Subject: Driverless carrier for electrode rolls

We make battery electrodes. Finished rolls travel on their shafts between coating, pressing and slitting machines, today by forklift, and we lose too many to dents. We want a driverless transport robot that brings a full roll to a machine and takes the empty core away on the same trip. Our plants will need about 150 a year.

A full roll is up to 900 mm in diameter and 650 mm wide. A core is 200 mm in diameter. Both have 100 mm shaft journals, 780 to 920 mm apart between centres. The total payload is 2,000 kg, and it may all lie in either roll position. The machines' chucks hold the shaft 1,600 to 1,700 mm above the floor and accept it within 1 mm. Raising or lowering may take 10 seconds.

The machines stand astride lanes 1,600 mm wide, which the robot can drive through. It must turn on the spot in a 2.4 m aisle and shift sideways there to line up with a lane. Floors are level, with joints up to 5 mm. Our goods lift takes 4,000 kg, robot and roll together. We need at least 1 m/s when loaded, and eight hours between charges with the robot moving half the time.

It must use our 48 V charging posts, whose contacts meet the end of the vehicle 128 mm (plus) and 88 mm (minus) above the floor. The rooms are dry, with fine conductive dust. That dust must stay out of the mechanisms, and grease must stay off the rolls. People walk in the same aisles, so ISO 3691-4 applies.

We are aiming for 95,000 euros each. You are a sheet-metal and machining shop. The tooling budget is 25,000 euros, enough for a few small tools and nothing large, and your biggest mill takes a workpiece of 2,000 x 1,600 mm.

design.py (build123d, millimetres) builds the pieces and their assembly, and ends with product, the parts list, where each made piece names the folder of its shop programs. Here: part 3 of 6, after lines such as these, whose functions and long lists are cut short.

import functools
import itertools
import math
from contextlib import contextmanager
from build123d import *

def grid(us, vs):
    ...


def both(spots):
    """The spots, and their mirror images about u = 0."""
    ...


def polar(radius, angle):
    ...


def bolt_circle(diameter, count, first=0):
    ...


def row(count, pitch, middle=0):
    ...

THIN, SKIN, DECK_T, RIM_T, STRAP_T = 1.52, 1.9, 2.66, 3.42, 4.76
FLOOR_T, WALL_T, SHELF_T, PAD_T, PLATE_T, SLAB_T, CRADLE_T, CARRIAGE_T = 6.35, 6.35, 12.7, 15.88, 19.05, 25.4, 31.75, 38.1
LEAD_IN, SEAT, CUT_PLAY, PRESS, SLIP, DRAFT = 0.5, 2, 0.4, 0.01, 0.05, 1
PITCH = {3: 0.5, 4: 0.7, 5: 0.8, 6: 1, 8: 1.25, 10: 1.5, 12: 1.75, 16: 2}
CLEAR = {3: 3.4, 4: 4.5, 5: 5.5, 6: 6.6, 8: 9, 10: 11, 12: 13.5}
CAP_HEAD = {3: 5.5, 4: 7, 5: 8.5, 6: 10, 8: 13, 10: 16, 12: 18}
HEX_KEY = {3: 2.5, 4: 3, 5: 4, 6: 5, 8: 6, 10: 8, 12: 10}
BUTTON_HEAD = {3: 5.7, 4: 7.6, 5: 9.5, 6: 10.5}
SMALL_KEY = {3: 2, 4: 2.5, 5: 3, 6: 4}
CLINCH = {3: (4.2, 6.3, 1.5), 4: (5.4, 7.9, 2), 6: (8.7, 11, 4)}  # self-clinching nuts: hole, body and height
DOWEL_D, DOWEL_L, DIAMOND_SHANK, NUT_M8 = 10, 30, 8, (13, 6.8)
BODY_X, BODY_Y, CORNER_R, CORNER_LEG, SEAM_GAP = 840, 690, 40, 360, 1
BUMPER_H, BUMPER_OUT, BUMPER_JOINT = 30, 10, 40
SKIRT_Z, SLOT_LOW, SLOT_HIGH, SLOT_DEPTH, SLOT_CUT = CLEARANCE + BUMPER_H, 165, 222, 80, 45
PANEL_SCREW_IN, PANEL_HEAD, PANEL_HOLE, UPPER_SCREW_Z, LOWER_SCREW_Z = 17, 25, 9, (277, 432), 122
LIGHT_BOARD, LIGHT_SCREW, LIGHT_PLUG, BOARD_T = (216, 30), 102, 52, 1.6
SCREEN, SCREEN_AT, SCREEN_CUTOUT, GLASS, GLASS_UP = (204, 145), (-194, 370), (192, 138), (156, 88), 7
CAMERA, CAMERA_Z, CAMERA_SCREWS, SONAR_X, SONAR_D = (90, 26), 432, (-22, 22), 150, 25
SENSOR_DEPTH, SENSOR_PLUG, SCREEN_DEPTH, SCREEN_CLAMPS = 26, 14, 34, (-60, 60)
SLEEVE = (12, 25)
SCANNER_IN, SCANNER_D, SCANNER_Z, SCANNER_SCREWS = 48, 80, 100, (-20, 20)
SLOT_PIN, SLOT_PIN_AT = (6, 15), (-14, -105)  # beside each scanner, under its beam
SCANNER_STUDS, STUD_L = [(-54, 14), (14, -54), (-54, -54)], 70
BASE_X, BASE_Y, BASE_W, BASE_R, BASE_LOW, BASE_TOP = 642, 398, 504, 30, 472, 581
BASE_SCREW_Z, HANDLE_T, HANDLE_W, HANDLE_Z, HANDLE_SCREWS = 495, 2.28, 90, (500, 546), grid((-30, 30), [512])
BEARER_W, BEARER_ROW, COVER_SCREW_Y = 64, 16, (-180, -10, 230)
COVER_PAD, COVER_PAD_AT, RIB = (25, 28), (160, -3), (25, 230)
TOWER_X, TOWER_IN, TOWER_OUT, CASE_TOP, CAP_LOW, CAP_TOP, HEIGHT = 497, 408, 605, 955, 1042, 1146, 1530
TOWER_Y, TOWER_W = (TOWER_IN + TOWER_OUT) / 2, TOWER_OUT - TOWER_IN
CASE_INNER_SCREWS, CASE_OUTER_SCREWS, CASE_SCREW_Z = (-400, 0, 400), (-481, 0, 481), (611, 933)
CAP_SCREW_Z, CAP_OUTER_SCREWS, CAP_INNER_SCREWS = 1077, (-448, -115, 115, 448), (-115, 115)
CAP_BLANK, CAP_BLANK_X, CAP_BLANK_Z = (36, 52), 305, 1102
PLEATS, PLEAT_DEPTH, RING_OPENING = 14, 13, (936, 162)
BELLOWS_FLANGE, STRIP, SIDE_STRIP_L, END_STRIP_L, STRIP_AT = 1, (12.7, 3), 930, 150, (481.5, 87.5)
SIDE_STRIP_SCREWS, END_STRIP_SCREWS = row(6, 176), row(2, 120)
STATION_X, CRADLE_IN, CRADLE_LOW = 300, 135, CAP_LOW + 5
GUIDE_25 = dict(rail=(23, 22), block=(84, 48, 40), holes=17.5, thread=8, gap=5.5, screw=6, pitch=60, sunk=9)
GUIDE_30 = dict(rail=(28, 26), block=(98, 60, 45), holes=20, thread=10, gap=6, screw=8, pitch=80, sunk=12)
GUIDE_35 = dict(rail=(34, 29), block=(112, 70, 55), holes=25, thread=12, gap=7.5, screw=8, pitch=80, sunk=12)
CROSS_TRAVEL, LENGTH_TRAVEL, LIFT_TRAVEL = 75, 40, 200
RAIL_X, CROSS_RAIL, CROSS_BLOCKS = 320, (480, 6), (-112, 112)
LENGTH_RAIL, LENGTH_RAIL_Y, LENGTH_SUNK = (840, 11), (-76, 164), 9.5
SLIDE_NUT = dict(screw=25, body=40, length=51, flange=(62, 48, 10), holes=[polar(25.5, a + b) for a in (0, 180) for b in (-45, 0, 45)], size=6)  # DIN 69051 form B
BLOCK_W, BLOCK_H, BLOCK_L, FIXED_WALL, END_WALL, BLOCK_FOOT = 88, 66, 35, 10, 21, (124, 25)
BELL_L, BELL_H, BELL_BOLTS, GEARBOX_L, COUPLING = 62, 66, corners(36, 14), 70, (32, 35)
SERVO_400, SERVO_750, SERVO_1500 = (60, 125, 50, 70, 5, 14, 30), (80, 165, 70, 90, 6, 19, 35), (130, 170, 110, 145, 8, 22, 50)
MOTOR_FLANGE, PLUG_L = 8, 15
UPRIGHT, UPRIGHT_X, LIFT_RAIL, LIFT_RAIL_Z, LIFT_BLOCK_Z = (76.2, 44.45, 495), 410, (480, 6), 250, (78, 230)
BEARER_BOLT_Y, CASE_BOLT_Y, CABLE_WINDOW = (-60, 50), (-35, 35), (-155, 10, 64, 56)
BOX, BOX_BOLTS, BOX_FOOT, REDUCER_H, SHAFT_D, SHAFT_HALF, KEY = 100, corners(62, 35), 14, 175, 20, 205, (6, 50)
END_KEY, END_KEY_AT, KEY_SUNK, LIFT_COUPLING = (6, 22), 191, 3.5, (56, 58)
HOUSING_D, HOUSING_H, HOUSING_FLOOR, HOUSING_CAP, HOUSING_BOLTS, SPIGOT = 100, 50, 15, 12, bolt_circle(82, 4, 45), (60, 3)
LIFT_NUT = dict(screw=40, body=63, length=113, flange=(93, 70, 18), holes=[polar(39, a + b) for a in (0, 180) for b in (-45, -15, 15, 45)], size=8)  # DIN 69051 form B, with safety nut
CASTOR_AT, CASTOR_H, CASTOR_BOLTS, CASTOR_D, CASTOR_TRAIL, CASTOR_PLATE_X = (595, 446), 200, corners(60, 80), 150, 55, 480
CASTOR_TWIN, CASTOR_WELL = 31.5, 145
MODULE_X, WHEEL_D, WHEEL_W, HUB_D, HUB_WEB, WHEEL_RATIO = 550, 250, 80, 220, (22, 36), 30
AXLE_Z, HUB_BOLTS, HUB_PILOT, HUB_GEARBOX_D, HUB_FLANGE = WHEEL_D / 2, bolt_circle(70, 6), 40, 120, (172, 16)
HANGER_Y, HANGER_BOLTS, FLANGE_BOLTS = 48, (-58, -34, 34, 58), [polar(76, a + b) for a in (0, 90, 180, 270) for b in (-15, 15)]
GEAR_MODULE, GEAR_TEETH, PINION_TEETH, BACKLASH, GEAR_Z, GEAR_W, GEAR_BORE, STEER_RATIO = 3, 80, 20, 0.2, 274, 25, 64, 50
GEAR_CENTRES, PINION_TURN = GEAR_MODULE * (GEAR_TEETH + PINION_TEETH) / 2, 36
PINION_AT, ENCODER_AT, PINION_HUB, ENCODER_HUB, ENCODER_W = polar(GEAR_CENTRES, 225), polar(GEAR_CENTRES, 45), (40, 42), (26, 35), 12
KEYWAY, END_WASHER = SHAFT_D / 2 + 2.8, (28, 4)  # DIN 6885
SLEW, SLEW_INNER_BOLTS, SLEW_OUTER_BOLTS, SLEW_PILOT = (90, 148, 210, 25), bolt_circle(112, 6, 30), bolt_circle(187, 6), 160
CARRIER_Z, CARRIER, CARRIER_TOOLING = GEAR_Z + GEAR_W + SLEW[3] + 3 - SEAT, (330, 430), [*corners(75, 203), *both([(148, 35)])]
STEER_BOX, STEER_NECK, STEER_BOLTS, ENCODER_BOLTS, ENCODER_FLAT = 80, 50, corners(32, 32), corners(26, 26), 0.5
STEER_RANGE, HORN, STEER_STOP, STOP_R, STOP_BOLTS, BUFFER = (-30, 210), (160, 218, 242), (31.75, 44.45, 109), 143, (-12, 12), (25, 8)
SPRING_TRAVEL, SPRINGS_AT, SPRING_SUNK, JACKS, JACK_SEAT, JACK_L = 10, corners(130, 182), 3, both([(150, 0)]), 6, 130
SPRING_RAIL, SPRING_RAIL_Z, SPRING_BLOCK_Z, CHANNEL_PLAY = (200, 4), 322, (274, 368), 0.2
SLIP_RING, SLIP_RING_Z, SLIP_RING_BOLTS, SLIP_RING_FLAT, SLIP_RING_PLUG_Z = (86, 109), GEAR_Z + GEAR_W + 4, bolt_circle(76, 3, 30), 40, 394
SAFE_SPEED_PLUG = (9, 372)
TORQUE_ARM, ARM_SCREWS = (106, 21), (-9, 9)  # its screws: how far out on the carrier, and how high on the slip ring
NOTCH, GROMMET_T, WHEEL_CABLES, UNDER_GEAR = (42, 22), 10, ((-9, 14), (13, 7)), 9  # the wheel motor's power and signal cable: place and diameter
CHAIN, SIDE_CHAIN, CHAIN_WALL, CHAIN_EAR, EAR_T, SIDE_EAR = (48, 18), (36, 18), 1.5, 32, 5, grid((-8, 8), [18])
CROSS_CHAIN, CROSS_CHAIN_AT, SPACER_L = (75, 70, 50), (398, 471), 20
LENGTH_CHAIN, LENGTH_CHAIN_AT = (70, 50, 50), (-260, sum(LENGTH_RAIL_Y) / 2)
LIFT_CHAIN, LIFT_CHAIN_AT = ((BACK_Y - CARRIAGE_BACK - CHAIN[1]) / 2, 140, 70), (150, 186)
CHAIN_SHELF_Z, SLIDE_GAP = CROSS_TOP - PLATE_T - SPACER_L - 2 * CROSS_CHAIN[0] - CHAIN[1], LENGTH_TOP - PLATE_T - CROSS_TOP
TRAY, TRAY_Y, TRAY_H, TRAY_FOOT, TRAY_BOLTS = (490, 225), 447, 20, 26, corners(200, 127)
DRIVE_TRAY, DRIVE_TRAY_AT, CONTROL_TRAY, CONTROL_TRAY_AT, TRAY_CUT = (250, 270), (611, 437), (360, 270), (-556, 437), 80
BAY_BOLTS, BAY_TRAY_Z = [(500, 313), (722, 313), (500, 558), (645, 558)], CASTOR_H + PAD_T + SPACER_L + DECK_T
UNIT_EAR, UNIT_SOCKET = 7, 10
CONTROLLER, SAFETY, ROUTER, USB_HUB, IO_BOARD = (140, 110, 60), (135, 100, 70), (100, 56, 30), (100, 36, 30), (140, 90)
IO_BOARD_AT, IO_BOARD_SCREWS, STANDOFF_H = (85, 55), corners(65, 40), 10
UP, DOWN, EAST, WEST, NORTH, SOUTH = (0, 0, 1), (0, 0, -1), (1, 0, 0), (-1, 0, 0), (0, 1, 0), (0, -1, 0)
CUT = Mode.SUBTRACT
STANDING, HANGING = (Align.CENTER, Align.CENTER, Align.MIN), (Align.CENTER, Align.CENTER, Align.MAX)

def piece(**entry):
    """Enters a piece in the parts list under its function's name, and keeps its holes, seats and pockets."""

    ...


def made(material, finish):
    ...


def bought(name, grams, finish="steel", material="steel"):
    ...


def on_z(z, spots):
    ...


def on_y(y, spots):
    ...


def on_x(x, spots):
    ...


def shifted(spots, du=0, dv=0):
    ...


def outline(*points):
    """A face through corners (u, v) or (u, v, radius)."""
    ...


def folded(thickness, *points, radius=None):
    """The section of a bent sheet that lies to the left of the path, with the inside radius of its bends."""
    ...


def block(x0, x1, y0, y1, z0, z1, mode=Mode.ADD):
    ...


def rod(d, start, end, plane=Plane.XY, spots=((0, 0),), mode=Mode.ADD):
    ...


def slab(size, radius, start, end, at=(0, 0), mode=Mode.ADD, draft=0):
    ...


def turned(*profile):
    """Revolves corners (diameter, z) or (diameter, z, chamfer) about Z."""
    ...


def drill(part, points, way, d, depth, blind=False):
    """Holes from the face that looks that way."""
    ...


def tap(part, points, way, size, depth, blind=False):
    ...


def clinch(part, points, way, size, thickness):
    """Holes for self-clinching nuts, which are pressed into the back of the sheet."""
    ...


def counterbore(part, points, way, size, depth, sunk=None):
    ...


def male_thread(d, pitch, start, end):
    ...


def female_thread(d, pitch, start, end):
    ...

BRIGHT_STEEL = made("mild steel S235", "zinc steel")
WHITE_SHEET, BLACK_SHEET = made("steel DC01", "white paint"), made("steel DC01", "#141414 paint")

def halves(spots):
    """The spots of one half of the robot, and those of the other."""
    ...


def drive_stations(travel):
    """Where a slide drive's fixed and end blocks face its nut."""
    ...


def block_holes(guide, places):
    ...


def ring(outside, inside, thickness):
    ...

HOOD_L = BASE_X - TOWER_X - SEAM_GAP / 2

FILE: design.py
@BLACK_SHEET
def make_hood_wall():
    half = BASE_W / 2
    with BuildPart() as part:
        with BuildSketch(Plane.XY.offset(-SKIN)):
            add(folded(SKIN, (-HOOD_L, -half), (0, -half), (0, half), (-HOOD_L, half), radius=BASE_R - SKIN))
        extrude(amount=BASE_LOW - BASE_TOP + SKIN)
        clinch(part, on_x(0, shifted(HANDLE_SCREWS, 0, -BASE_TOP)), EAST, 4, SKIN)
    return part.part


@BLACK_SHEET
def make_hood_top():
    half = BASE_W / 2
    with BuildPart() as part:
        with BuildSketch():
            add(outline((-HOOD_L, -half), (0, -half, BASE_R), (0, half, BASE_R), (-HOOD_L, half)))
            with Locations(*grid([TOWER_X + BEARER_ROW - BASE_X], COVER_SCREW_Y)):
                Circle(2.5, mode=CUT)
        extrude(amount=-SKIN)
    return part.part


@made("stainless steel 304", "stainless steel")
def make_handle():
    height = HANDLE_Z[1] - HANDLE_Z[0]
    lip = polar(17, -62)
    with BuildPart() as part:
        with BuildSketch(Plane.XZ):
            add(folded(HANDLE_T, (15 + lip[0], height + lip[1]), (15, height), (0, height), (0, 0)))
        extrude(amount=HANDLE_W / 2, both=True)
        rod(CLEAR[4], 0, HANDLE_T, Plane.YZ, shifted(HANDLE_SCREWS, 0, -HANDLE_Z[0]), CUT)
    return part.part


RING_HALF = TOWER_W / 2 - THIN

def case_ring(length, flange):
    """A frame round the lift, with a flange along each long side."""
    with BuildSketch(Plane.YZ) as section:
        add(folded(SKIN, (-RING_HALF, flange), (-RING_HALF, 0), (RING_HALF, 0), (RING_HALF, flange)))
    extrude(section.sketch, amount=length, both=True)
    slab(RING_OPENING, 5, 0, SKIN, mode=CUT)


def ring_nuts(part, height, south, north):
    clinch(part, on_y(-RING_HALF, grid(south, [height])), SOUTH, 4, SKIN)
    clinch(part, on_y(RING_HALF, grid(north, [height])), NORTH, 4, SKIN)


CASE_LOW, CASE_BOLTS = BASE_TOP - SKIN, grid((BEARER_ROW - TOWER_X, TOWER_X - BEARER_ROW), CASE_BOLT_Y)
BELLOWS_SCREWS = halves(grid(SIDE_STRIP_SCREWS, STRIP_AT[1:]) + grid(STRIP_AT[:1], END_STRIP_SCREWS))


def clamp_strip(length, screws):
    """Lies inside the bellows, and squeezes its flange against a ring."""
    width, thick = STRIP
    with BuildPart() as part:
        Box(length, width, thick)
        tap(part, on_z(thick / 2, grid(screws, [0])), UP, 4, thick)
    return part.part


@BRIGHT_STEEL
def make_side_clamp_strip():
    return clamp_strip(SIDE_STRIP_L, SIDE_STRIP_SCREWS)


@BRIGHT_STEEL
def make_end_clamp_strip():
    return clamp_strip(END_STRIP_L, END_STRIP_SCREWS)


@BLACK_SHEET
def make_lower_case_ring():
    with BuildPart() as part:
        case_ring(TOWER_X - SKIN, 40)
        rod(5, 0, SKIN, spots=CASE_BOLTS, mode=CUT)
        ring_nuts(part, CASE_SCREW_Z[0] - CASE_LOW, CASE_INNER_SCREWS, CASE_OUTER_SCREWS)
    return part.part


@BLACK_SHEET
def make_upper_case_ring():
    """Goes in turned over, with its flanges down."""
    with BuildPart() as part:
        case_ring(TOWER_X - SKIN, 34)
        rod(14, 0, SKIN, spots=CASE_BOLTS, mode=CUT)
        ring_nuts(part, CASE_TOP - CASE_SCREW_Z[1], CASE_OUTER_SCREWS, CASE_INNER_SCREWS)
        drill(part, on_z(0, BELLOWS_SCREWS), DOWN, CLEAR[4], SKIN)
    return part.part


@BLACK_SHEET
def make_cap_ring():
    """Carries the top of the bellows; its inner flange stands only between the cradles."""
    length, tongue = TOWER_X - THIN - 1, CRADLE_IN - 5
    with BuildPart() as part:
        case_ring(length, 47)
        for side in (-1, 1):
            block(side * tongue, side * length, -RING_HALF, -RING_HALF + 2 * SKIN, 0, 47, CUT)
            block(side * tongue, side * (tongue + 3), -RING_HALF, -RING_HALF + 2 * SKIN + 2, 0, 47, CUT)
        ring_nuts(part, CAP_SCREW_Z - CAP_LOW, CAP_INNER_SCREWS, CAP_OUTER_SCREWS)
        drill(part, on_z(0, BELLOWS_SCREWS), DOWN, CLEAR[4], SKIN)
    return part.part


@BLACK_SHEET
def make_case_end():
    with BuildPart() as part:
        with BuildSketch(Plane.YZ):
            Rectangle(2 * RING_HALF, CASE_TOP - CASE_LOW, align=(Align.CENTER, Align.MIN))
        extrude(amount=-SKIN)
    return part.part


def case_side(screws):
    with BuildPart() as part:
        with BuildSketch(Plane.XZ):
            Rectangle(2 * TOWER_X, CASE_TOP - BASE_TOP - SEAM_GAP, align=(Align.CENTER, Align.MAX))
            with Locations(*shifted(grid(screws, CASE_SCREW_Z), 0, -CASE_TOP)):
                Circle(2.5, mode=CUT)
        extrude(amount=-THIN)
    return part.part


@BLACK_SHEET
def make_case_side():
    return case_side(CASE_OUTER_SCREWS)


@BLACK_SHEET
def make_inner_case_side():
    return case_side(CASE_INNER_SCREWS)


@BLACK_SHEET
def make_tower_cap():
    """Folded from one blank: the outer wall, two ends, and the inner wall between the cradles."""
    low, bend, half = CAP_LOW - CAP_TOP, 2 * THIN, TOWER_W / 2
    back, tongue, screw_z = -half + CRADLE_T + CUT_PLAY, CRADLE_IN - CUT_PLAY, CAP_SCREW_Z - CAP_TOP
    with BuildPart() as part:
        block(bend - TOWER_X, TOWER_X - bend, back, half - bend, 0, -THIN)
        with BuildSketch(Plane.YZ):
            add(folded(THIN, (half, low), (half, 0), (half - 2 * bend, 0)))
        extrude(amount=TOWER_X - bend - 1, both=True)
        block(THIN + CUT_PLAY - TOWER_X, TOWER_X - THIN - CUT_PLAY, half - THIN, half, -bend - 1, low)
        with BuildSketch(Plane.YZ):
            add(folded(THIN, (back + bend, 0), (-half, 0), (-half, low)))
        extrude(amount=tongue, both=True)
        for side in (-1, 1):
            with BuildSketch(Plane.XZ.offset(-back)):
                add(folded(THIN, *[(side * TOWER_X, low), (side * TOWER_X, 0), (side * (TOWER_X - 2 * bend), 0)][::side]))
            extrude(amount=back - half + bend + 1)
            block(side * TOWER_X, side * (TOWER_X - THIN), back, half, -bend - 1, low)
            rod(5, side * TOWER_X, side * (TOWER_X - THIN), Plane.YZ, [(-half + CRADLE_T + SLAB_T / 2, screw_z)], CUT)
        rod(5, half, half - THIN, Plane.XZ, grid(CAP_INNER_SCREWS, [screw_z]), CUT)
        rod(5, -half, THIN - half, Plane.XZ, grid(CAP_OUTER_SCREWS, [screw_z]), CUT)
        rod(22, -half, THIN - half, Plane.XZ, both([(CAP_BLANK_X, CAP_BLANK_Z - CAP_TOP)]), CUT)  # blanked, for optional docking sensors
    return part.part


# ---------------------------------------------------------------- Electrical trays and board


def ears(size, at=(0, 0), turn=0):
    """The two screws of a unit that stands on a tray."""
    return shifted([polar(size[0] / 2 + UNIT_EAR, turn + side) for side in (0, 180)], *at)


def unit_nuts(part, units, thickness):
    clinch(part, on_z(0, [spot for _, *place in units for spot in ears(*place)]), UP, 4, thickness)


def bay_tray(size, at):
    """A flat tray on spacers over a castor, with the corner cut off that passes the lifting pad."""
    x, y, hand = size[0] / 2, size[1] / 2, math.copysign(1, at[0])
    with BuildSketch() as plan:
        add(outline(*[(hand * u, v, 6) for u, v in ((-x, -y), (x, -y), (x, y - TRAY_CUT), (x - TRAY_CUT, y), (-x, y))]))
        with Locations(*[(hand * u - at[0], v - at[1]) for u, v in BAY_BOLTS]):
            Circle(CLEAR[5] / 2, mode=CUT)
    extrude(plan.sketch, amount=-DECK_T)


@made("galvanised steel DX51D", "zinc steel")
def make_power_tray():
    half, foot = TRAY[1] / 2, TRAY[1] / 2 + TRAY_FOOT
    with BuildPart() as part:
        with BuildSketch(Plane.YZ):
            add(folded(SKIN, (foot, SKIN - TRAY_H), (half, SKIN - TRAY_H), (half, 0), (-half, 0), (-half, SKIN - TRAY_H), (-foot, SKIN - TRAY_H)))
        extrude(amount=TRAY[0] / 2, both=True)
        rod(7, -TRAY_H, SKIN - TRAY_H, spots=TRAY_BOLTS, mode=CUT)
        unit_nuts(part, POWER_UNITS, SKIN)
    return part.part


@made("galvanised steel DX51D", "zinc steel")
def make_drive_tray():
    with BuildPart() as part:
        bay_tray(DRIVE_TRAY, DRIVE_TRAY_AT)
        unit_nuts(part, DRIVE_UNITS, DECK_T)
    return part.part


@made("galvanised steel DX51D", "zinc steel")
def make_control_tray():
    with BuildPart() as part:
        bay_tray(CONTROL_TRAY, CONTROL_TRAY_AT)
        unit_nuts(part, CONTROL_UNITS, DECK_T)
        drill(part, on_z(0, shifted(IO_BOARD_SCREWS, *IO_BOARD_AT)), UP, 4.2, DECK_T)
    return part.part


@made("FR4", "green")
def make_interface_board():
    with BuildPart() as part:
        with BuildSketch():
            Rectangle(*IO_BOARD)
            with Locations(*IO_BOARD_SCREWS):
                Circle(1.6, mode=CUT)
        extrude(amount=BOARD_T)
    return part.part


# ---------------------------------------------------------------- Standard fasteners


def socket(across, top, depth):
    with BuildSketch(Plane.XY.offset(top)) as hexagon:
        RegularPolygon(across / 2, 6, major_radius=False)
    extrude(hexagon.sketch, amount=-depth, mode=CUT)


@functools.cache
def screw(head, size, length):
    """A cap, button, sunk or set screw, as a piece of its own."""
    tip = min(0.12 * size, 0.6)
    shank = [(0, -length), (size - 2 * tip, -length), (size, tip - length)]

    def build():
        with BuildPart() as part:
            if head == "cap":
                turned(*shank, (size, 0), (CAP_HEAD[size], 0), (CAP_HEAD[size], size, size / 12), (0, size))
                socket(HEX_KEY[size], size, 0.55 * size)
            elif head == "button":
                d, high = BUTTON_HEAD[size], 0.55 * size
                turned(*shank, (size, 0), (d, 0), (d, 0.15 * high), (0.9 * d, 0.4 * high), (0.7 * d, 0.75 * high), (0.48 * d, high), (0, high))
                socket(SMALL_KEY[size], high, 0.6 * high)
            elif head == "sunk":
                turned(*shank, (size, -0.62 * size), (2.24 * size, 0), (0, 0))
                socket(SMALL_KEY[size], 0, 0.44 * size)
            else:
                turned(*shank, (size, 0), (0, 0))
                socket(size / 2, 0, 0.58 * size)
        return part.part

    standard = dict(cap="ISO4762", button="ISO7380", sunk="ISO10642", set="ISO4026")[head]
    make = piece(bought=f"{standard} M{size}x{length}", finish="blackened steel")(build)
    make.title = f"{head.capitalize()} screw M{size}x{length}"
    return make


@bought("wafer-head socket screw M6 x 10, head 25", 12, "#9a9a9a paint")
def make_panel_screw():
    with BuildPart() as part:
        turned((0, -10), (6, -10, 0.6), (6, 0), (PANEL_HEAD, 0), (PANEL_HEAD, 2.5, 1), (0, 2.5))
        socket(3, 2.5, 2)
        male_thread(6, PITCH[6], (0, 0, 0), (0, 0, -10))
    return part.part


@piece(bought="TAPPING 2.9x9.5")
def make_board_screw():
    with BuildPart() as part:
        turned((0, -9.5), (0.6, -9.5), (2.9, -7.18), (2.9, 0), (5.5, 0), (5.5, 1.4), (3.6, 2.4), (0, 2.4))
        block(-1.4, 1.4, -0.3, 0.3, 1.1, 2.4, CUT)
        block(-0.3, 0.3, -1.4, 1.4, 1.1, 2.4, CUT)
    return part.part


@piece(bought=f"ISO2338 {DOWEL_D}x{DOWEL_L}")
def make_dowel():
    with BuildPart() as part:
        turned((0, 0), (DOWEL_D, 0, 1), (DOWEL_D, DOWEL_L, 1), (0, DOWEL_L))
    return part.part


@bought("hardened and ground diamond locating pin, head 10 x 15, shank 8 m6 x 15", 12)
def make_diamond_pin():
    """The second of a pair of dowels: it gives way along X, so their pitch needn't match. Its head is its shoulder."""
    half = DOWEL_L / 2
    with BuildPart() as part:
        turned((0, 0), (DIAMOND_SHANK, 0, 1), (DIAMOND_SHANK, half), (DOWEL_D, half), (DOWEL_D, DOWEL_L, 1), (0, DOWEL_L))
        for side in (-1, 1):
            with BuildSketch(Plane.XY.offset(half)):
                add(outline((side * 1.2, 5), (side * 4.2, 0), (side * 1.2, -5), (side * 6, -5), (side * 6, 5)))
            extrude(amount=half, mode=CUT)
    return part.part


@bought(f"fully threaded socket cap screw M10 x {JACK_L}, 10.9, with a nylon locking strip", 80, "blackened steel")
def make_jack_screw():
    with BuildPart() as part:
        turned((0, -JACK_L), (10, -JACK_L, 0.6), (10, 0), (CAP_HEAD[10], 0), (CAP_HEAD[10], 10, 0.8), (0, 10))
        socket(HEX_KEY[10], 10, 5.5)
        male_thread(10, PITCH[10], (0, 0, 0), (0, 0, -JACK_L))
    return part.part


@piece(bought=f"ROD M8x{STUD_L}")
def make_levelling_stud():
    with BuildPart() as part:
        rod(8, 0, -STUD_L)
    return part.part


@piece(bought="STUD M{}x{}".format(*SLOT_PIN), finish="blackened steel")
def make_slot_pin():
    d, length = SLOT_PIN
    with BuildPart() as part:
        turned((0, 0), (d, 0), (d, length, 0.6), (0, length))
    return part.part


@piece(bought="ISO4032 M8")
def make_levelling_nut():
    with BuildPart() as part:
        with BuildSketch():
            RegularPolygon(NUT_M8[0] / 2, 6, major_radius=False)
            Circle(4, mode=CUT)
        extrude(amount=NUT_M8[1])
    return part.part


@bought("shaft end washer 28 x 6.6 x 4, hardened", 18, "blackened steel")
def make_end_washer():
    return ring(END_WASHER[0], CLEAR[6], END_WASHER[1])


@bought("self-adhesive rubber buffer 25 x 8", 5, "black rubber", "rubber")
def make_rubber_buffer():
    with BuildPart() as part:
        rod(BUFFER[0], 0, BUFFER[1])
    return part.part


@piece(bought="ISO7040 M6")
def make_terminal_nut():
    with BuildPart() as part:
        with BuildSketch():
            RegularPolygon(5, 6, major_radius=False)
        extrude(amount=5.2)
        rod(9.4, 5.2, 7)
        rod(6, 0, 7, mode=CUT)
    return part.part


@bought("brass spacer sleeve 12 x 6.6 x 25", 17, "brass", "brass C360")
def make_terminal_sleeve():
    """Takes the charging current from bar to lug, and the terminal screw's clamp past the acetal."""
    return ring(SLEEVE[0], CLEAR[6], SLEEVE[1])


@functools.cache
def clinch_nut(size):
    shank, body, height = CLINCH[size]

    def build():
        with BuildPart() as part:
            turned((size, -0.9), (shank, -0.9), (shank, 0), (body, 0), (body, height), (size, height))
        return part.part

    make = piece(bought=f"CLINCH M{size}")(build)
    make.title = f"Clinch nut M{size}"
    return make


@bought("self-adhesive rubber buffer 25 x 28", 16, "black rubber", "rubber")
def make_cover_pad():
    """Stands under the free edge of the inner base cover, for a hand that leans on it."""
    with BuildPart() as part:
        rod(COVER_PAD[0], 0, COVER_PAD[1])
    return part.part


@piece(bought=f"STANDOFF M3x{STANDOFF_H}")
def make_standoff():
    return ring(4.2, 3, STANDOFF_H)


@bought("spacer sleeve 12 x 5.5 x 20", 5, "aluminium", "aluminium")
def make_spacer():
    return ring(12, CLEAR[5], SPACER_L)


def key(width, length):
    with BuildPart() as part:
        slab((length - 0.1, width - 0.02), width / 2 - 0.02, 0, width)
    return part.part


@bought("parallel key DIN 6885 A 6 x 6 x 50", 14)
def make_shaft_key():
    return key(*KEY)


@bought("parallel key DIN 6885 A 6 x 6 x 22", 6)
def make_coupling_key():
    return key(*END_KEY)


@bought("tinned copper cable lug 25 mm2, M6", 12, "tin", "copper")
def make_cable_lug():
    with BuildPart() as part:
        slab((30, 14), 6, 0, 2, (8, 0))
        rod(11, 16, 36, Plane.YZ, [(0, 5.5)])
        rod(CLEAR[6], 0, 2, mode=CUT)
    return part.part


# ---------------------------------------------------------------- Bought bearings, guides and screws

BEARING_7204, BEARING_7206 = "angular contact ball bearing 7204 B, 20 x 47 x 14", "angular contact ball bearing 7206 B, 30 x 62 x 16"
SLEW_RING = "crossed roller slewing bearing 90 x 210 x 28, sealed"
SIZE_25, SIZE_30, SIZE_35 = (f"linear guide size {size}, rail with sealed, self-lubricating blocks" for size in (25, 30, 35))
SLIDE_SCREW, LIFT_SCREW = "ball screw 25 x 5 with self-lubricating flange nut, ends machined", "ball screw 40 x 10 with flange nut and safety nut, ends machined"


@bought(BEARING_7204, 45)
def make_slide_bearing_inner():
    return ring(33, 20, 14)


@bought(BEARING_7204, 65)
def make_slide_bearing_outer():
    return ring(47, 33, 14)


@piece(bought="BEARING 6004")
def make_end_bearing_inner():
    return ring(27, 20, 12)


@piece(bought="BEARING 6004")
def make_end_bearing_outer():
    return ring(42, 27.1, 12)


@bought(BEARING_7206, 85)
def make_thrust_bearing_inner():
    return ring(46, 30, 16)


@bought(BEARING_7206, 115)
def make_thrust_bearing_outer():
    return ring(62, 46, 16)


@piece(bought="BEARING 6005")
def make_steady_bearing_inner():
    return ring(32, 25, 12)


@piece(bought="BEARING 6005")
def make_steady_bearing_outer():
    return ring(47, 32.1, 12)


def lock_nut(thread, pitch, outside, thickness):
    with BuildPart() as part:
        turned((thread, 0), (outside, 0), (outside, -thickness, 1), (thread, -thickness))
        with PolarLocations(outside / 2, 4):
            Box(4, 4, thickness, align=HANGING, mode=CUT)
        female_thread(thread, pitch, (0, 0, 0), (0, 0, -thickness))
    return part.part


@bought("bearing lock nut KM4, M20 x 1", 20)
def make_slide_lock_nut():
    return lock_nut(20, 1, 32, 6)


@bought("bearing lock nut KM6, M30 x 1.5", 45)
def make_lift_lock_nut():
    return lock_nut(30, 1.5, 45, 7)


@bought(SLEW_RING, 1900)
def make_slewing_ring_inner():
    inside, race, _, width = SLEW
    with BuildPart() as part:
        turned((inside, 0, 1), (race, 0), (race, width), (inside, width, 1))
        counterbore(part, on_z(width, SLEW_INNER_BOLTS), UP, 8, width)
    return part.part


@bought(SLEW_RING, 3100)
def make_slewing_ring_outer():
    _, race, outside, width = SLEW
    with BuildPart() as part:
        turned((race + 0.1, -width), (outside, -width, 1), (outside, 0, 1), (SLEW_PILOT, 0), (SLEW_PILOT, 3, LEAD_IN), (race + 0.1, 3))
        tap(part, on_z(0, SLEW_OUTER_BOLTS), UP, 8, 20)
    return part.part


def rail_section(guide, play=0):
    half, top = guide["rail"][0] / 2 + play, guide["rail"][1] + play
    side = [(half, 0), (half, top - 18), (half - 3, top - 15), (half - 3, top - 10), (half, top - 7), (half, top - 2), (half - 2, top)]
    return outline(*side, *[(-u, v) for u, v in reversed(side)])


def rail(guide, length, holes):
    height = guide["rail"][1]
    with BuildPart() as part:
        extrude(Plane.YZ * rail_section(guide), amount=length / 2, both=True)
        counterbore(part, on_z(height, grid(row(holes, guide["pitch"]), [0])), UP, guide["screw"], height, guide["sunk"])
    return part.part


def guide_block(guide):
    length, width, height = guide["block"]
    with BuildPart() as part:
        block(14 - length / 2, length / 2 - 14, -width / 2, width / 2, guide["gap"], height)
        block(-length / 2, length / 2, 1 - width / 2, width / 2 - 1, guide["gap"], height - 3)
        extrude(Plane.YZ * rail_section(guide, SLIP), amount=length, both=True, mode=CUT)
        tap(part, on_z(height, block_holes(guide, [(0, 0)])), UP, guide["screw"], guide["thread"])
    return part.part


@bought(SIZE_25, 640)
def make_suspension_rail():
    return rail(GUIDE_25, *SPRING_RAIL)


@bought(SIZE_25, 510)
def make_suspension_block():
    return guide_block(GUIDE_25)


@bought(SIZE_30, 2150)
def make_cross_rail():
    return rail(GUIDE_30, *CROSS_RAIL)


@bought(SIZE_30, 3750)
def make_length_rail():
    return rail(GUIDE_30, *LENGTH_RAIL)


@bought(SIZE_30, 880)
def make_slide_guide_block():
    return guide_block(GUIDE_30)


@bought(SIZE_35, 3020)
def make_lift_rail():
    return rail(GUIDE_35, *LIFT_RAIL)


@bought(SIZE_35, 1450)
def make_lift_guide_block():
    return guide_block(GUIDE_35)


def ball_nut(nut):
    d, flats, thick = nut["flange"]
    with BuildPart() as part:
        turned((nut["screw"] + 0.1, -thick), (d, -thick), (d, 0), (nut["body"], 0), (nut["body"], nut["length"] - thick, 1), (nut["screw"] + 0.1, nut["length"] - thick))
        for side in (-1, 1):
            block(-d, d, side * flats / 2, side * d, -thick, 0, CUT)
        rod(CLEAR[nut["size"]], -thick, 0, spots=nut["holes"], mode=CUT)
    return part.part


def stepped(start, *steps):
    """A shaft of (diameter, end) steps along Z."""
    ends = [start, *[end for _, end in steps]]
    corners_ = [(d, z) for (d, _), *span in zip(steps, ends, ends[1:]) for z in span]
    turned((0, start), (*corners_[0], LEAD_IN), *corners_[1:-1], (*corners_[-1], LEAD_IN), (0, ends[-1]))


def slide_screw(travel):
    fixed, end = drive_stations(travel)
    with BuildPart() as part:
        stepped(fixed - 64, (14, fixed - 46), (20, fixed - 38), (20 + PRESS, fixed - FIXED_WALL), (SLIDE_NUT["screw"], end + END_WALL), (20 + PRESS, end + BLOCK_L - 1))
        male_thread(20, 1, (0, 0, fixed - 38), (0, 0, fixed - 46))
    return part.part


@bought(SLIDE_SCREW, 1100)
def make_cross_screw():
    return slide_screw(CROSS_TRAVEL)


@bought(SLIDE_SCREW, 850)
def make_length_screw():
    return slide_screw(LENGTH_TRAVEL)


@bought(SLIDE_SCREW, 400)
def make_slide_nut():
    return ball_nut(SLIDE_NUT)


STEADY_FLOAT = 0.5  # end room of the steady bearing's outer ring, each way
STEADY_Z, THRUST_Z = UPRIGHT[2] + STEADY_FLOAT, BOX + HOUSING_FLOOR


@bought(LIFT_SCREW, 3600)
def make_lift_screw():
    with BuildPart() as part:
        stepped(68, (SHAFT_D, THRUST_Z - 10), (30, THRUST_Z), (30 + PRESS, THRUST_Z + 32), (LIFT_NUT["screw"], STEADY_Z - 3), (31, STEADY_Z), (25 + PRESS, STEADY_Z + 14))
        block(-KEY[0] / 2, KEY[0] / 2, 0, SHAFT_D / 2 + 2.5, 72, 96)
        male_thread(30, 1.5, (0, 0, THRUST_Z), (0, 0, THRUST_Z - 10))
    return part.part


@bought(LIFT_SCREW, 2000)
def make_lift_nut():
    return ball_nut(LIFT_NUT)


def coupling(d, length, shaft, keyway=False, clamping_ring=False):
    """Its hubs are slit, but for an upper one that six screws draw shut through a taper ring."""
    with BuildPart() as part:
        turned((shaft, -length / 2), (d, -length / 2, 1), (d, -4), (d - 4, -4), (d - 4, 4), (d, 4), (d, length / 2, 1), (shaft, length / 2))
        for side in [-1] if clamping_ring else [-1, 1]:
            block(0, d, -0.75, 0.75, side * 5, side * length / 2, CUT)
        if keyway:
            keyed(Plane.XY, -length / 2, 0 if clamping_ring else length / 2, CUT)
        if clamping_ring:
            rod(HEX_KEY[5], length / 2, length / 2 - 3, spots=bolt_circle(0.75 * d, 6), mode=CUT)
    return part.part


@bought("elastomer clamp coupling 32 x 35, bores 14, 12.5 N m", 60, "aluminium", "aluminium")
def make_slide_coupling():
    return coupling(*COUPLING, 14)


@bought("steel jaw coupling 56 x 58, keyed clamp hubs with bores 20, 97 N m, 194 N m peak", 780, "blackened steel")
def make_lift_coupling():
    return coupling(*LIFT_COUPLING, SHAFT_D, keyway=True)


@bought("steel jaw coupling 56 x 58, one keyed clamp hub and one keyless clamping-ring hub that holds 200 N m, bores 20, 97 N m, 194 N m peak", 850, "blackened steel")
def make_levelling_coupling():
    """Its ring stays slack until this screw is turned so that the carriage stands on both ledges."""
    return coupling(*LIFT_COUPLING, SHAFT_D, keyway=True, clamping_ring=True)


# ---------------------------------------------------------------- Bought motors and gearing
# A motor's face is at Z = 0 and its shaft points up. The small ones have one plug for power, brake and encoder, the traction motor has two.

MOTOR_400 = "servo motor 48 V 400 W, 1.27 N m at 3000 rpm, holding brake 1.3 N m, absolute encoder"
MOTOR_750 = "servo motor 48 V 750 W, 2.39 N m at 3000 rpm, holding brake 3.2 N m, multi-turn encoder"
MOTOR_1500 = "servo motor 48 V 1500 W, 4.8 N m at 3000 rpm, spring-applied brake 6 N m, safety encoder PL d with a second output"
SLIDE_GEARBOX, HUB_GEARBOX = "planetary gearbox 5:1, size 60, with clamp hub", "planetary wheel gearbox 30:1, tapered roller bearings, with clamp hub"
STEER_GEARBOX, LIFT_REDUCER = "right-angle planetary gearbox 50:1, size 80, with clamp hub", "right-angle planetary reducer 15:1, keyed hollow shaft, with clamp hub"
BEVEL_BOX, REVERSED_BOX = (f"bevel gearbox 1:1, size 100, keyed hollow shaft, {kind} rotation" for kind in ("standard", "reversed"))
ENCODER = "safety absolute rotary encoder 24 V, size 58, multi-turn, two channels, PL d"
SLIP_RING_UNIT = "slip ring 86 x 109: 4 x 60 A, 100 A peak, and 16 signal ways for brake, encoder and safe speed"
TRACTION_PLUG = (SERVO_1500[0] / 2, -22)


def stator(servo):
    flange, length, pilot, circle, size, shaft, _ = servo
    holes, relief = bolt_circle(circle, 4, 45), polar(circle / 2, 45)[0] - CAP_HEAD[size] / 2 - 1
    with BuildPart() as part:
        slab((flange, flange), 4, 0, -MOTOR_FLANGE)
        slab((flange, 2 * relief), 3, -MOTOR_FLANGE, 22 - length)
        slab((2 * relief, flange), 3, -MOTOR_FLANGE, 22 - length)
        rod(0.8 * flange, 22 - length, -length)
        rod(pilot, 0, 3)
        if servo is SERVO_1500:
            for x, d in WHEEL_CABLES:
                rod(d + 10, -TRACTION_PLUG[0], -TRACTION_PLUG[0] - PLUG_L, Plane.XZ, [(x, TRACTION_PLUG[1])])
        else:
            rod(18, -length, -length - PLUG_L)
        rod(0.5 * flange + 0.6, -12, 30 - length, mode=CUT)
        rod(shaft + 0.1, 3, -12, mode=CUT)
        rod(CLEAR[size], 0, -MOTOR_FLANGE, spots=holes, mode=CUT)
    return part.part


def rotor(servo):
    flange, length, *_, shaft, out = servo
    with BuildPart() as part:
        stepped(30.3 - length, (0.5 * flange, -12.3), (shaft, out))
    return part.part


@bought(MOTOR_400, 1400, "#202020 paint")
def make_small_motor():
    return stator(SERVO_400)


@bought(MOTOR_400, 400)
def make_small_rotor():
    return rotor(SERVO_400)


@bought(MOTOR_750, 2700, "#202020 paint")
def make_lift_motor():
    return stator(SERVO_750)


@bought(MOTOR_750, 900)
def make_lift_rotor():
    return rotor(SERVO_750)


@bought(MOTOR_1500, 7000, "#202020 paint")
def make_traction_motor():
    return stator(SERVO_1500)


@bought(MOTOR_1500, 2500)
def make_traction_rotor():
    return rotor(SERVO_1500)


def motor_face(part, servo, plane):
    """The recess and threads that take a motor; the plane looks toward it."""
    _, _, pilot, circle, size, *_ = servo
    rod(pilot + SLIP, 0, -4, plane, mode=CUT)
    tap(part, [plane.from_local_coords(spot) for spot in bolt_circle(circle, 4, 45)], plane.z_dir, size, 1.6 * size + 1)


@bought(SLIDE_GEARBOX, 650, "aluminium")
def make_slide_gearbox():
    flange, _, pilot, circle, *_ = SERVO_400
    with BuildPart() as part:
        slab((flange, flange), 4, 0, -12)
        rod(flange - 2, -12, 12 - GEARBOX_L)
        slab((flange, flange), 4, 12 - GEARBOX_L, -GEARBOX_L)
        rod(pilot, 0, 3)
        rod(30.2, -2, -GEARBOX_L, mode=CUT)
        rod(14.1, 3, -2, mode=CUT)
        tap(part, on_z(0, bolt_circle(circle, 4, 45)), UP, 5, 10)
        motor_face(part, SERVO_400, Plane((0, 0, -GEARBOX_L), x_dir=EAST, z_dir=DOWN))
    return part.part


@bought(SLIDE_GEARBOX, 200)
def make_slide_gearbox_output():
    with BuildPart() as part:
        stepped(-30, (30, -2.2), (14, 30))
    return part.part


def input_hub(d, start, end, servo, face):
    """Grips the shaft of a motor whose face is at that Z."""
    with BuildPart() as part:
        turned((servo[5], start), (d, start), (d, end), (0, end), (0, face + servo[6] + 1), (servo[5], face + servo[6] + 1))
    return part.part


@bought(SLIDE_GEARBOX, 100)
def make_slide_gearbox_input():
    return input_hub(30, 4 - GEARBOX_L, -30.3, SERVO_400, -GEARBOX_L)


HANGER_FACE = -HANGER_Y - CRADLE_T
TRACTION_FACE = HANGER_FACE - HUB_FLANGE[1]


@bought(HUB_GEARBOX, 6500, "#303030 paint")
def make_wheel_gearbox():
    with BuildPart() as part:
        turned((60.2, TRACTION_FACE), (HUB_FLANGE[0], TRACTION_FACE, 1), (HUB_FLANGE[0], HANGER_FACE, 1), (HUB_GEARBOX_D, HANGER_FACE), (HUB_GEARBOX_D, 7.5, 1), (60.2, 7.5))
        rod(CLEAR[8], TRACTION_FACE, HANGER_FACE, spots=FLANGE_BOLTS, mode=CUT)
        motor_face(part, SERVO_1500, Plane((0, 0, TRACTION_FACE), x_dir=EAST, z_dir=DOWN))
    return part.part


@bought(HUB_GEARBOX, 2000)
def make_wheel_gearbox_output():
    with BuildPart() as part:
        stepped(-30, (60, 8), (100, HUB_WEB[0]), (HUB_PILOT, HUB_WEB[0] + 6))
        tap(part, on_z(HUB_WEB[0], HUB_BOLTS), UP, 10, 13)
    return part.part


@bought(HUB_GEARBOX, 700)
def make_wheel_gearbox_input():
    return input_hub(60, TRACTION_FACE + 4, -30.3, SERVO_1500, TRACTION_FACE)


def bevel_wheel(plane, radius):
    """The pitch cone of a mitre gear about the plane's Z, with its apex at the origin."""
    with Locations(plane.offset(radius - 8 + 0.2)):
        Cone(radius - 8, radius, 8, align=STANDING)


def keyed(plane, start, end, mode):
    """The key or keyway of a 20 mm shaft along the plane's Z, on its Y side."""
    play = 0.02 * (mode == CUT)
    with Locations(plane.offset(start)):
        Box(KEY[0] + play, SHAFT_D / 2 + 2.5 + 15 * play, end - start, align=(Align.CENTER, Align.MIN, Align.MIN), mode=mode)


STEER_IN = Plane((0, 0, STEER_BOX / 2), x_dir=DOWN, z_dir=NORTH)
STEER_OUT = Plane((0, 0, STEER_BOX / 2), x_dir=NORTH, z_dir=DOWN)
STEER_FACE = STEER_BOX / 2 + STEER_NECK


@bought(STEER_GEARBOX, 3400, "aluminium")
def make_steering_gearbox():
    with BuildPart() as part:
        slab((STEER_BOX, STEER_BOX), 4, 0, STEER_BOX)
        rod(50, 0, -4)
        rod(58, STEER_BOX / 2, STEER_FACE - 12, STEER_IN)
        block(-30, 30, STEER_FACE - 12, STEER_FACE, STEER_BOX / 2 - 30, STEER_BOX / 2 + 30)
        block(-22, 22, -22, 22, STEER_BOX / 2 - 22, STEER_BOX / 2 + 22, CUT)
        rod(30.2, 0, STEER_FACE, STEER_IN, mode=CUT)
        rod(30.2, -4, STEER_BOX / 2, mode=CUT)
        counterbore(part, on_z(STEER_BOX, STEER_BOLTS), UP, 6, STEER_BOX, 12)
        motor_face(part, SERVO_400, STEER_IN.offset(STEER_FACE))
    return part.part


@bought(STEER_GEARBOX, 500)
def make_steering_gearbox_output():
    tip = GEAR_Z - CARRIER_Z - PLATE_T
    with BuildPart() as part:
        bevel_wheel(STEER_OUT, 20)
        stepped(tip + 1, (SHAFT_D - 0.02, tip + PINION_HUB[1]), (30, STEER_BOX / 2 - 20))
        keyed(Plane.XY.rotated((0, 0, PINION_TURN - 90)), tip + 4, tip + PINION_HUB[1] - 4, Mode.ADD)
        tap(part, [(0, 0, tip + 1)], DOWN, 6, 16, blind=True)  # DIN 332 DS
    return part.part


@bought(STEER_GEARBOX, 300)
def make_steering_gearbox_input():
    with BuildPart() as part:
        bevel_wheel(STEER_IN, 20)
        rod(30, 20, STEER_FACE - 4, STEER_IN)
        rod(SERVO_400[5], STEER_FACE, STEER_FACE - SERVO_400[6] - 1, STEER_IN, mode=CUT)
    return part.part


BOX_UP, BOX_ALONG = Plane((0, 0, BOX / 2), x_dir=WEST, z_dir=UP), Plane((0, 0, BOX / 2), x_dir=UP, z_dir=WEST)


def box_case(room):
    slab((BOX, BOX), 5, 0, BOX)
    slab((2 * BOX_BOLTS[-1][0] + 16, BOX - 10), 8, 0, BOX_FOOT)
    block(-room, room, -room, room, BOX / 2 - room, BOX / 2 + room, CUT)
    rod(CLEAR[8], 0, BOX_FOOT, spots=BOX_BOLTS, mode=CUT)


def bevel_box():
    with BuildPart() as part:
        box_case(22)
        rod(34.2, BOX / 2, BOX, mode=CUT)
        rod(SPIGOT[0], BOX, BOX - SPIGOT[1] - 0.5, mode=CUT)
        rod(SHAFT_D + 0.1, 0, BOX / 2, BOX_ALONG, mode=CUT)
        counterbore(part, on_z(0, HOUSING_BOLTS), DOWN, 6, BOX, BOX - 10)
    return part.part


def bevel_box_output():
    with BuildPart() as part:
        bevel_wheel(BOX_UP, 20)
        rod(38, 20, 21.9, BOX_UP)
        rod(34, BOX / 2 + 20, BOX - 4)
        rod(SHAFT_D, 67, BOX, mode=CUT)
        keyed(Plane.XY, 71, BOX, CUT)
    return part.part

def bevel_box_input(side):
    """Its wheel meets the output's on the side where the shaft comes in (1), or on the far side (-1)."""
    stub = STATION_X - SHAFT_HALF - 5
    with BuildPart() as part:
        bevel_wheel(Plane(BOX_ALONG.origin, x_dir=UP, z_dir=BOX_ALONG.z_dir * side), 20)
        rod(SHAFT_D, side * 20, stub, BOX_ALONG)
        keyed(Plane(BOX_ALONG.origin, x_dir=SOUTH, z_dir=WEST), stub - 3 - END_KEY[1], stub - 3, Mode.ADD)
    return part.part


@bought(BEVEL_BOX, 3600, "#35506e paint")
def make_bevel_box():
    return bevel_box()


@bought(BEVEL_BOX, 160)
def make_bevel_box_output():
    return bevel_box_output()


@bought(BEVEL_BOX, 220)
def make_bevel_box_input():
    return bevel_box_input(1)


@bought(REVERSED_BOX, 3600, "#35506e paint")
def make_reversed_box():
    return bevel_box()


@bought(REVERSED_BOX, 160)
def make_reversed_box_output():
    return bevel_box_output()


@bought(REVERSED_BOX, 320)
def make_reversed_box_input():
    return bevel_box_input(-1)


@bought(LIFT_REDUCER, 5200, "#35506e paint")
def make_lift_reducer():
    with BuildPart() as part:
        box_case(33)
        rod(78, BOX, REDUCER_H - 15)
        slab((SERVO_750[0], SERVO_750[0]), 4, REDUCER_H - 15, REDUCER_H)
        rod(34.2, BOX / 2, REDUCER_H, mode=CUT)
        rod(34.2, -BOX, BOX, BOX_ALONG, mode=CUT)
        motor_face(part, SERVO_750, Plane.XY.offset(REDUCER_H))
    return part.part


@bought(LIFT_REDUCER, 700)
def make_lift_reducer_output():
    with BuildPart() as part:
        bevel_wheel(BOX_ALONG, 30)
        rod(34, -BOX / 2 - 5, BOX / 2 + 5, BOX_ALONG)
        for side in (-1, 1):
            rod(40, side * 30, side * 32.9, BOX_ALONG)
        rod(SHAFT_D, -BOX, BOX, BOX_ALONG, mode=CUT)
        keyed(Plane((0, 0, BOX / 2), x_dir=NORTH, z_dir=EAST), -BOX, BOX, CUT)
    return part.part


@bought(LIFT_REDUCER, 600)
def make_lift_reducer_input():
    with BuildPart() as part:
        bevel_wheel(BOX_UP, 30)
        rod(34, BOX / 2 + 30, REDUCER_H - 4)
        rod(SERVO_750[5], REDUCER_H, REDUCER_H - SERVO_750[6] - 1, mode=CUT)
    return part.part


@bought(ENCODER, 260, "aluminium")
def make_steering_encoder():
    with BuildPart() as part:
        slab((64, 64), 5, 0, 5)
        rod(58, 5, 50)
        rod(36, 0, -PLATE_T)
        rod(14, -20, -40, Plane.XZ, [(0, 31)])
        rod(10.1, 20, -PLATE_T, mode=CUT)
        rod(CLEAR[4], 0, 5, spots=ENCODER_BOLTS, mode=CUT)
    return part.part


@bought(ENCODER, 40)
def make_encoder_shaft():
    screw_z = GEAR_Z + GEAR_W - ENCODER_W + ENCODER_HUB[1] - 8 - CARRIER_Z - PLATE_T
    with BuildPart() as part:
        stepped(-52, (9.98, 19.9))
        with Locations(Rot(0, 0, PINION_TURN)):
            block(4.99 - ENCODER_FLAT, 6, -5, 5, screw_z - 4, screw_z + 4, CUT)
    return part.part


@bought(SLIP_RING_UNIT, 500, "aluminium", "aluminium")
def make_slip_ring_rotor():
    with BuildPart() as part:
        stepped(-4, (GEAR_BORE - SLIP, 0), (SLIP_RING[0] - 2, 8), (50, SLIP_RING[1] - 10))
        rod(44, -4, 4, mode=CUT)
        tap(part, on_z(0, SLIP_RING_BOLTS), DOWN, 4, 8)
    return part.part


@bought(SLIP_RING_UNIT, 700, "aluminium", "aluminium")
def make_slip_ring_case():
    (d, height), top = SLIP_RING, CARRIER_Z + PLATE_T - SLIP_RING_Z
    with BuildPart() as part:
        turned((50.1, 8.1), (d, 8.1, 1), (d, height, 2), (0, height), (0, height - 9.9), (50.1, height - 9.9))
        block(SLIP_RING_FLAT, d, -d, d, top - 5, height, CUT)
        for x, cable_d in WHEEL_CABLES:
            rod(cable_d + 6, -32, -d, Plane.XZ, [(-x, SLIP_RING_PLUG_Z - SLIP_RING_Z)], CUT)
        rod(12, -32, -d, Plane.XZ, [(SAFE_SPEED_PLUG[0], SAFE_SPEED_PLUG[1] - SLIP_RING_Z)], CUT)
        tap(part, on_x(SLIP_RING_FLAT, grid(ARM_SCREWS, [top + TORQUE_ARM[1]])), EAST, 4, 8)
    return part.part


WHEEL = f"bolt-on drive wheel {WHEEL_D} x {WHEEL_W}, antistatic polyurethane cast on a steel centre, 1500 kg"


@bought(WHEEL, 7900, "zinc steel")
def make_wheel_centre():
    half, (inside, outside), rim = WHEEL_W / 2, HUB_WEB, HUB_D - 24
    with BuildPart() as part:
        turned((rim, -half, 1), (HUB_D, -half), (HUB_D, half), (rim, half, 1), (rim, outside), (HUB_PILOT + SLIP, outside, LEAD_IN), (HUB_PILOT + SLIP, inside, LEAD_IN), (rim, inside))
        drill(part, on_z(outside, HUB_BOLTS), UP, CLEAR[10], outside - inside)
    return part.part


@bought(WHEEL, 1100, "#8a2a1e rubber", "TPU")
def make_tyre():
    with BuildPart() as part:
        turned((HUB_D, -WHEEL_W / 2), (WHEEL_D, -WHEEL_W / 2, 4), (WHEEL_D, WHEEL_W / 2, 4), (HUB_D, WHEEL_W / 2))
    return part.part


CASTOR = f"heavy-duty twin-wheel swivel castor, 2 x {CASTOR_D} x 60, polyurethane, 2000 kg"


@bought(CASTOR, 4000, "zinc steel")
def make_castor_top():
    with BuildPart() as part:
        slab((160, 200), 12, 0, -12)
        rod(116, -12, -32)
        rod(40.1, -12, -32, mode=CUT)
        rod(CLEAR[12], 0, -12, spots=CASTOR_BOLTS, mode=CUT)
    return part.part


@bought(CASTOR, 4400, "zinc steel")
def make_castor_fork():
    axle = (-CASTOR_TRAIL, CASTOR_D / 2 - CASTOR_H)
    with BuildPart() as part:
        with BuildSketch(Plane.XZ):
            add(outline((55, -32.2), (-68, -32.2), (axle[0] - 28, axle[1] - 26, 22), (axle[0] + 20, axle[1] - 26, 22), (55, -50)))
        extrude(amount=CASTOR_TWIN + 39, both=True)
        block(-100, 100, -CASTOR_TWIN - 31, CASTOR_TWIN + 31, -44, -CASTOR_H, CUT)
        rod(116, -32.2, -44)
        rod(40, -32.2, -12.2)
        rod(25, -CASTOR_TWIN - 35, CASTOR_TWIN + 35, Plane.XZ, [axle])
    return part.part


@bought(CASTOR, 3800, "#8a2a1e rubber", "TPU")
def make_castor_wheel():
    with BuildPart() as part:
        turned((25.1, -30.8), (60, -30.8), (70, -24), (110, -24), (118, -30), (CASTOR_D, -30, 4), (CASTOR_D, 30, 4), (118, 30), (110, 24), (70, 24), (60, 30.8), (25.1, 30.8))
    return part.part


# ---------------------------------------------------------------- Bought guards and cable carriers


@bought("pleated bellows 990 x 193, coated fabric, 87 to 300 long, with punched flanges and a hook-and-loop seam", 1500, "#262626 fabric", "fabric")
def make_bellows():
    """Opens at its seam, so it is renewed with carriage and cradles in place."""
    height, cuff = CAP_LOW - CASE_TOP, BELLOWS_FLANGE + STRIP[1] + 0.5
    outer = (2 * TOWER_X - 4, TOWER_W - 4)
    folds = [(cuff + k * (height - 2 * cuff) / (2 * PLEATS), 2 * PLEAT_DEPTH * (k % 2)) for k in range(2 * PLEATS + 1)]
    sleeve = lambda wall: [Plane.XY.offset(z) * Face.make_rect(outer[0] - deep - wall, outer[1] - deep - wall) for z, deep in folds]
    with BuildPart() as part:
        loft(sleeve(0), ruled=True)
        loft(sleeve(8), ruled=True, mode=CUT)
        for z, way in ((0, 1), (height, -1)):
            with BuildSketch(Plane.XY.offset(z)):
                Rectangle(*outer)
                Rectangle(outer[0] - 4, outer[1] - 4, mode=CUT)
            extrude(amount=way * cuff)
            with BuildSketch(Plane.XY.offset(z)):
                Rectangle(*outer)
                RectangleRounded(*RING_OPENING, 5, mode=CUT)
                with Locations(*BELLOWS_SCREWS):
                    Circle(CLEAR[4] / 2, mode=CUT)
            extrude(amount=way * BELLOWS_FLANGE)
    return part.part


def drag_chain(radius, fixed, moving, section=CHAIN):
    """Bends about the origin; the fixed run lies below, and both runs point to -X."""
    (width, height), link = section, 20

    def band(half, wall, mode):
        with BuildSketch(Plane.XZ) as side:
            for r, how in ((radius + half, Mode.ADD), (radius - half, CUT)):
                Circle(r, mode=how)
            Rectangle(2 * radius, 4 * radius, align=(Align.MAX, Align.CENTER), mode=CUT)
            for run, z in ((fixed, -radius), (moving, radius)):
                with Locations((0, z)):
                    Rectangle(run + 10, 2 * half, align=(Align.MAX, Align.CENTER))
        extrude(side.sketch, amount=width / 2 - wall, both=True, mode=mode)

    with BuildPart() as part:
        band(height / 2, 0, Mode.ADD)
        band(height / 2 - CHAIN_WALL, CHAIN_WALL, CUT)
        with Locations(*[(-x, 0, 0) for x in range(link // 2, max(fixed, moving) - 10, link)]):
            Box(link / 2, width - 6, 4 * radius, mode=CUT)
        with Locations(Plane.XZ), PolarLocations(radius, 4, -67.5, 180):
            Box(2 * height, link / 2, width - 6, mode=CUT)
    return part.part


def chain_end():
    """The bracket at a chain's end, standing on the face that it is screwed to."""
    width, height = CHAIN
    block(-8, 8, -width / 2 - 2, width / 2 + 2, 0, height + 2)
    block(-8, 8, -CHAIN_EAR - 7, CHAIN_EAR + 7, 0, EAR_T)
    block(-8, 8, -width / 2, width / 2, 0, height, CUT)
    return grid([0], (-CHAIN_EAR, CHAIN_EAR))


def side_chain_end():
    """The bracket of a chain that runs on its side; its ear points into the bend."""
    (width, height), floor = SIDE_CHAIN, (SLIDE_GAP - SIDE_CHAIN[0]) / 2
    block(-8, 8, -height / 2 - 2, height / 2 + 2, 0, floor + width - 4)
    block(-14, 14, height / 2, SIDE_EAR[0][1] + 7, 0, EAR_T)
    block(-8, 8, -height / 2, height / 2, floor, SLIDE_GAP, CUT)
    return SIDE_EAR


DRAG_CHAIN, SIDE_DRAG_CHAIN = "drag chain 15 x 45, nylon, with steel end brackets", "drag chain 15 x 33 for running on its side, nylon, with steel end brackets"


@bought(DRAG_CHAIN, 90, "black plastic", "PA6")
def make_cross_chain():
    return drag_chain(*CROSS_CHAIN)


@bought(SIDE_DRAG_CHAIN, 75, "black plastic", "PA6")
def make_length_chain():
    return drag_chain(*LENGTH_CHAIN, SIDE_CHAIN)


@bought(SIDE_DRAG_CHAIN, 30, "zinc steel")
def make_side_chain_fixed_end():
    with BuildPart() as part:
        drill(part, on_z(0, side_chain_end()), DOWN, CLEAR[5], EAR_T)
    return part.part


@bought(SIDE_DRAG_CHAIN, 30, "zinc steel")
def make_side_chain_moving_end():
    with BuildPart() as part:
        tap(part, on_z(0, side_chain_end()), DOWN, 5, EAR_T)
    return part.part


@bought(DRAG_CHAIN, 65, "black plastic", "PA6")
def make_lift_chain():
    return drag_chain(*LIFT_CHAIN)


@bought(DRAG_CHAIN, 36, "zinc steel")
def make_chain_fixed_end():
    with BuildPart() as part:
        drill(part, on_z(0, chain_end()), DOWN, CLEAR[5], EAR_T)
    return part.part


@bought(DRAG_CHAIN, 36, "zinc steel")
def make_chain_moving_end():
    with BuildPart() as part:
        tap(part, on_z(0, chain_end()), DOWN, 5, EAR_T)
    return part.part


def bumper_section(plane):
    out, half = BUMPER_OUT + SKIN, BUMPER_H / 2
    return plane * outline((0, 0), (out, 0, 6), (out, half - 2.5, 3), (out - 3, half), (out, half + 2.5, 3), (out, BUMPER_H, 6), (0, BUMPER_H))


@bought("self-adhesive safety edge 30 x 12, 24 V, two channels", 1100, "#1c1c1c rubber", "rubber")
def make_bumper():
    x, y, start = BODY_X - SKIN, BODY_Y - SKIN, BUMPER_JOINT / 2
    with BuildPart() as part:
        with BuildLine() as path:
            FilletPolyline((start, y), (x, y), (x, -y), (start, -y), radius=CORNER_R - SKIN)
        sweep(bumper_section(Plane((start, y, 0), x_dir=NORTH, z_dir=EAST)), path.line)
    return part.part


@bought("self-adhesive end connector for safety edge 30 x 12", 15, "#1c1c1c rubber", "rubber")
def make_bumper_joint():
    with BuildPart() as part:
        extrude(bumper_section(Plane.YZ), amount=BUMPER_JOINT / 2 - 6, both=True)
        block(-BUMPER_JOINT / 2, BUMPER_JOINT / 2, 0, 5, 2, BUMPER_H - 2)
    return part.part


# ---------------------------------------------------------------- Bought sensors and controls

SCANNER_PLUG_Z, STOP_BLOCK = 25, (38, 38, 38)


@bought("safety laser scanner 24 V 5 W, 270 degrees, 32 switchable fields to 3 m; 17-pin plug with two safe outputs and five pairs of field-select inputs, and Ethernet", 700, "#1e1e1e plastic", "aluminium")
def make_scanner():
    deck, top = SLOT_LOW + 7 - SCANNER_Z, SLOT_HIGH - 3 - SCANNER_Z
    with BuildPart() as part:
        turned((0, 0), (SCANNER_D, 0, 1), (SCANNER_D, deck, 2), (34, deck), (36, top - 6), (42, top - 6), (42, top, 1), (0, top))
        with BuildSketch(Plane.XY.offset(deck - 2)):  # the blind quarter
            Circle(SCANNER_D / 2)
            with Locations(polar(SCANNER_D / 2 - 12, 45)):
                Rectangle(SCANNER_D, SCANNER_D, rotation=45, mode=CUT)
        extrude(amount=top - deck + 2)
        rod(10, deck, deck + 8, spots=[polar(29, a) for a in (-15, 105)])
        rod(14, -SCANNER_D / 2 - 1, 8 - SCANNER_D / 2, Plane.YZ, [(0, SCANNER_PLUG_Z)], CUT)
        tap(part, on_z(0, grid(SCANNER_SCREWS, [0])), DOWN, 5, 9)
    return part.part


@bought("depth camera, USB 3, 5 V 3 W", 110, "#181818 plastic", "aluminium")
def make_depth_camera():
    with BuildPart() as part:
        with BuildSketch():
            SlotOverall(*CAMERA)
        extrude(amount=-SENSOR_DEPTH)
        for x, d in ((-28, 12), (-10, 8), (6, 8), (28, 12)):
            rod(d, 0, -2, spots=[(x, 0)], mode=CUT)
        rod(9, 6 - CAMERA[0] / 2, -CAMERA[0] / 2, Plane.YZ, [(0, -SENSOR_PLUG)], CUT)
        tap(part, on_z(-SENSOR_DEPTH, grid(CAMERA_SCREWS, [0])), DOWN, 4, 8)
    return part.part


@bought("ultrasonic sensor 24 V 1 W", 30, "#303030 plastic", "PBT-GF30")
def make_sonar():
    with BuildPart() as part:
        turned((0, -SENSOR_DEPTH), (SONAR_D - CUT_PLAY, -SENSOR_DEPTH), (SONAR_D - CUT_PLAY, 0), (SONAR_D - 3, 0), (SONAR_D - 3, -6), (0, -6))
        rod(7, SONAR_D / 2 - 6, SONAR_D / 2, Plane.YZ, [(0, -SENSOR_PLUG)], CUT)
        tap(part, [(0, 0, -SENSOR_DEPTH)], DOWN, 4, 8)
    return part.part


TOUCH_SCREEN = "7 inch touch screen 24 V 6 W"


@bought(TOUCH_SCREEN, 500, "#3a3a3a plastic", "ABS")
def make_screen():
    with BuildPart() as part:
        slab(SCREEN, 4, 0, 6)
        slab((SCREEN_CUTOUT[0] - 0.1, SCREEN_CUTOUT[1] - 0.1), 3, 0, -SCREEN_DEPTH)
        slab(GLASS, 1, 6, 4, (0, GLASS_UP), CUT)
        block(-12, 12, -SCREEN_CUTOUT[1] / 2 + 5, -SCREEN_CUTOUT[1] / 2, -20, -32, CUT)
        tap(part, on_z(-SCREEN_DEPTH, grid(SCREEN_CLAMPS, [0])), DOWN, 4, 8)
    return part.part


@bought(TOUCH_SCREEN, 60, "#606060 plastic", "glass")
def make_screen_glass():
    with BuildPart() as part:
        slab(GLASS, 1, 4, 5.5, (0, GLASS_UP))
    return part.part


@bought("emergency stop button 22 mm, mushroom 40, twist release", 35, "#d8202a plastic", "PA6")
def make_stop_button():
    with BuildPart() as part:
        turned((0, -14), (22, -14), (22, 0), (29, 0), (29, 13), (40, 16), (40, 27, 2), (22, 29), (0, 29.5))
        male_thread(22, 1, (0, 0, 0), (0, 0, -14))
    return part.part
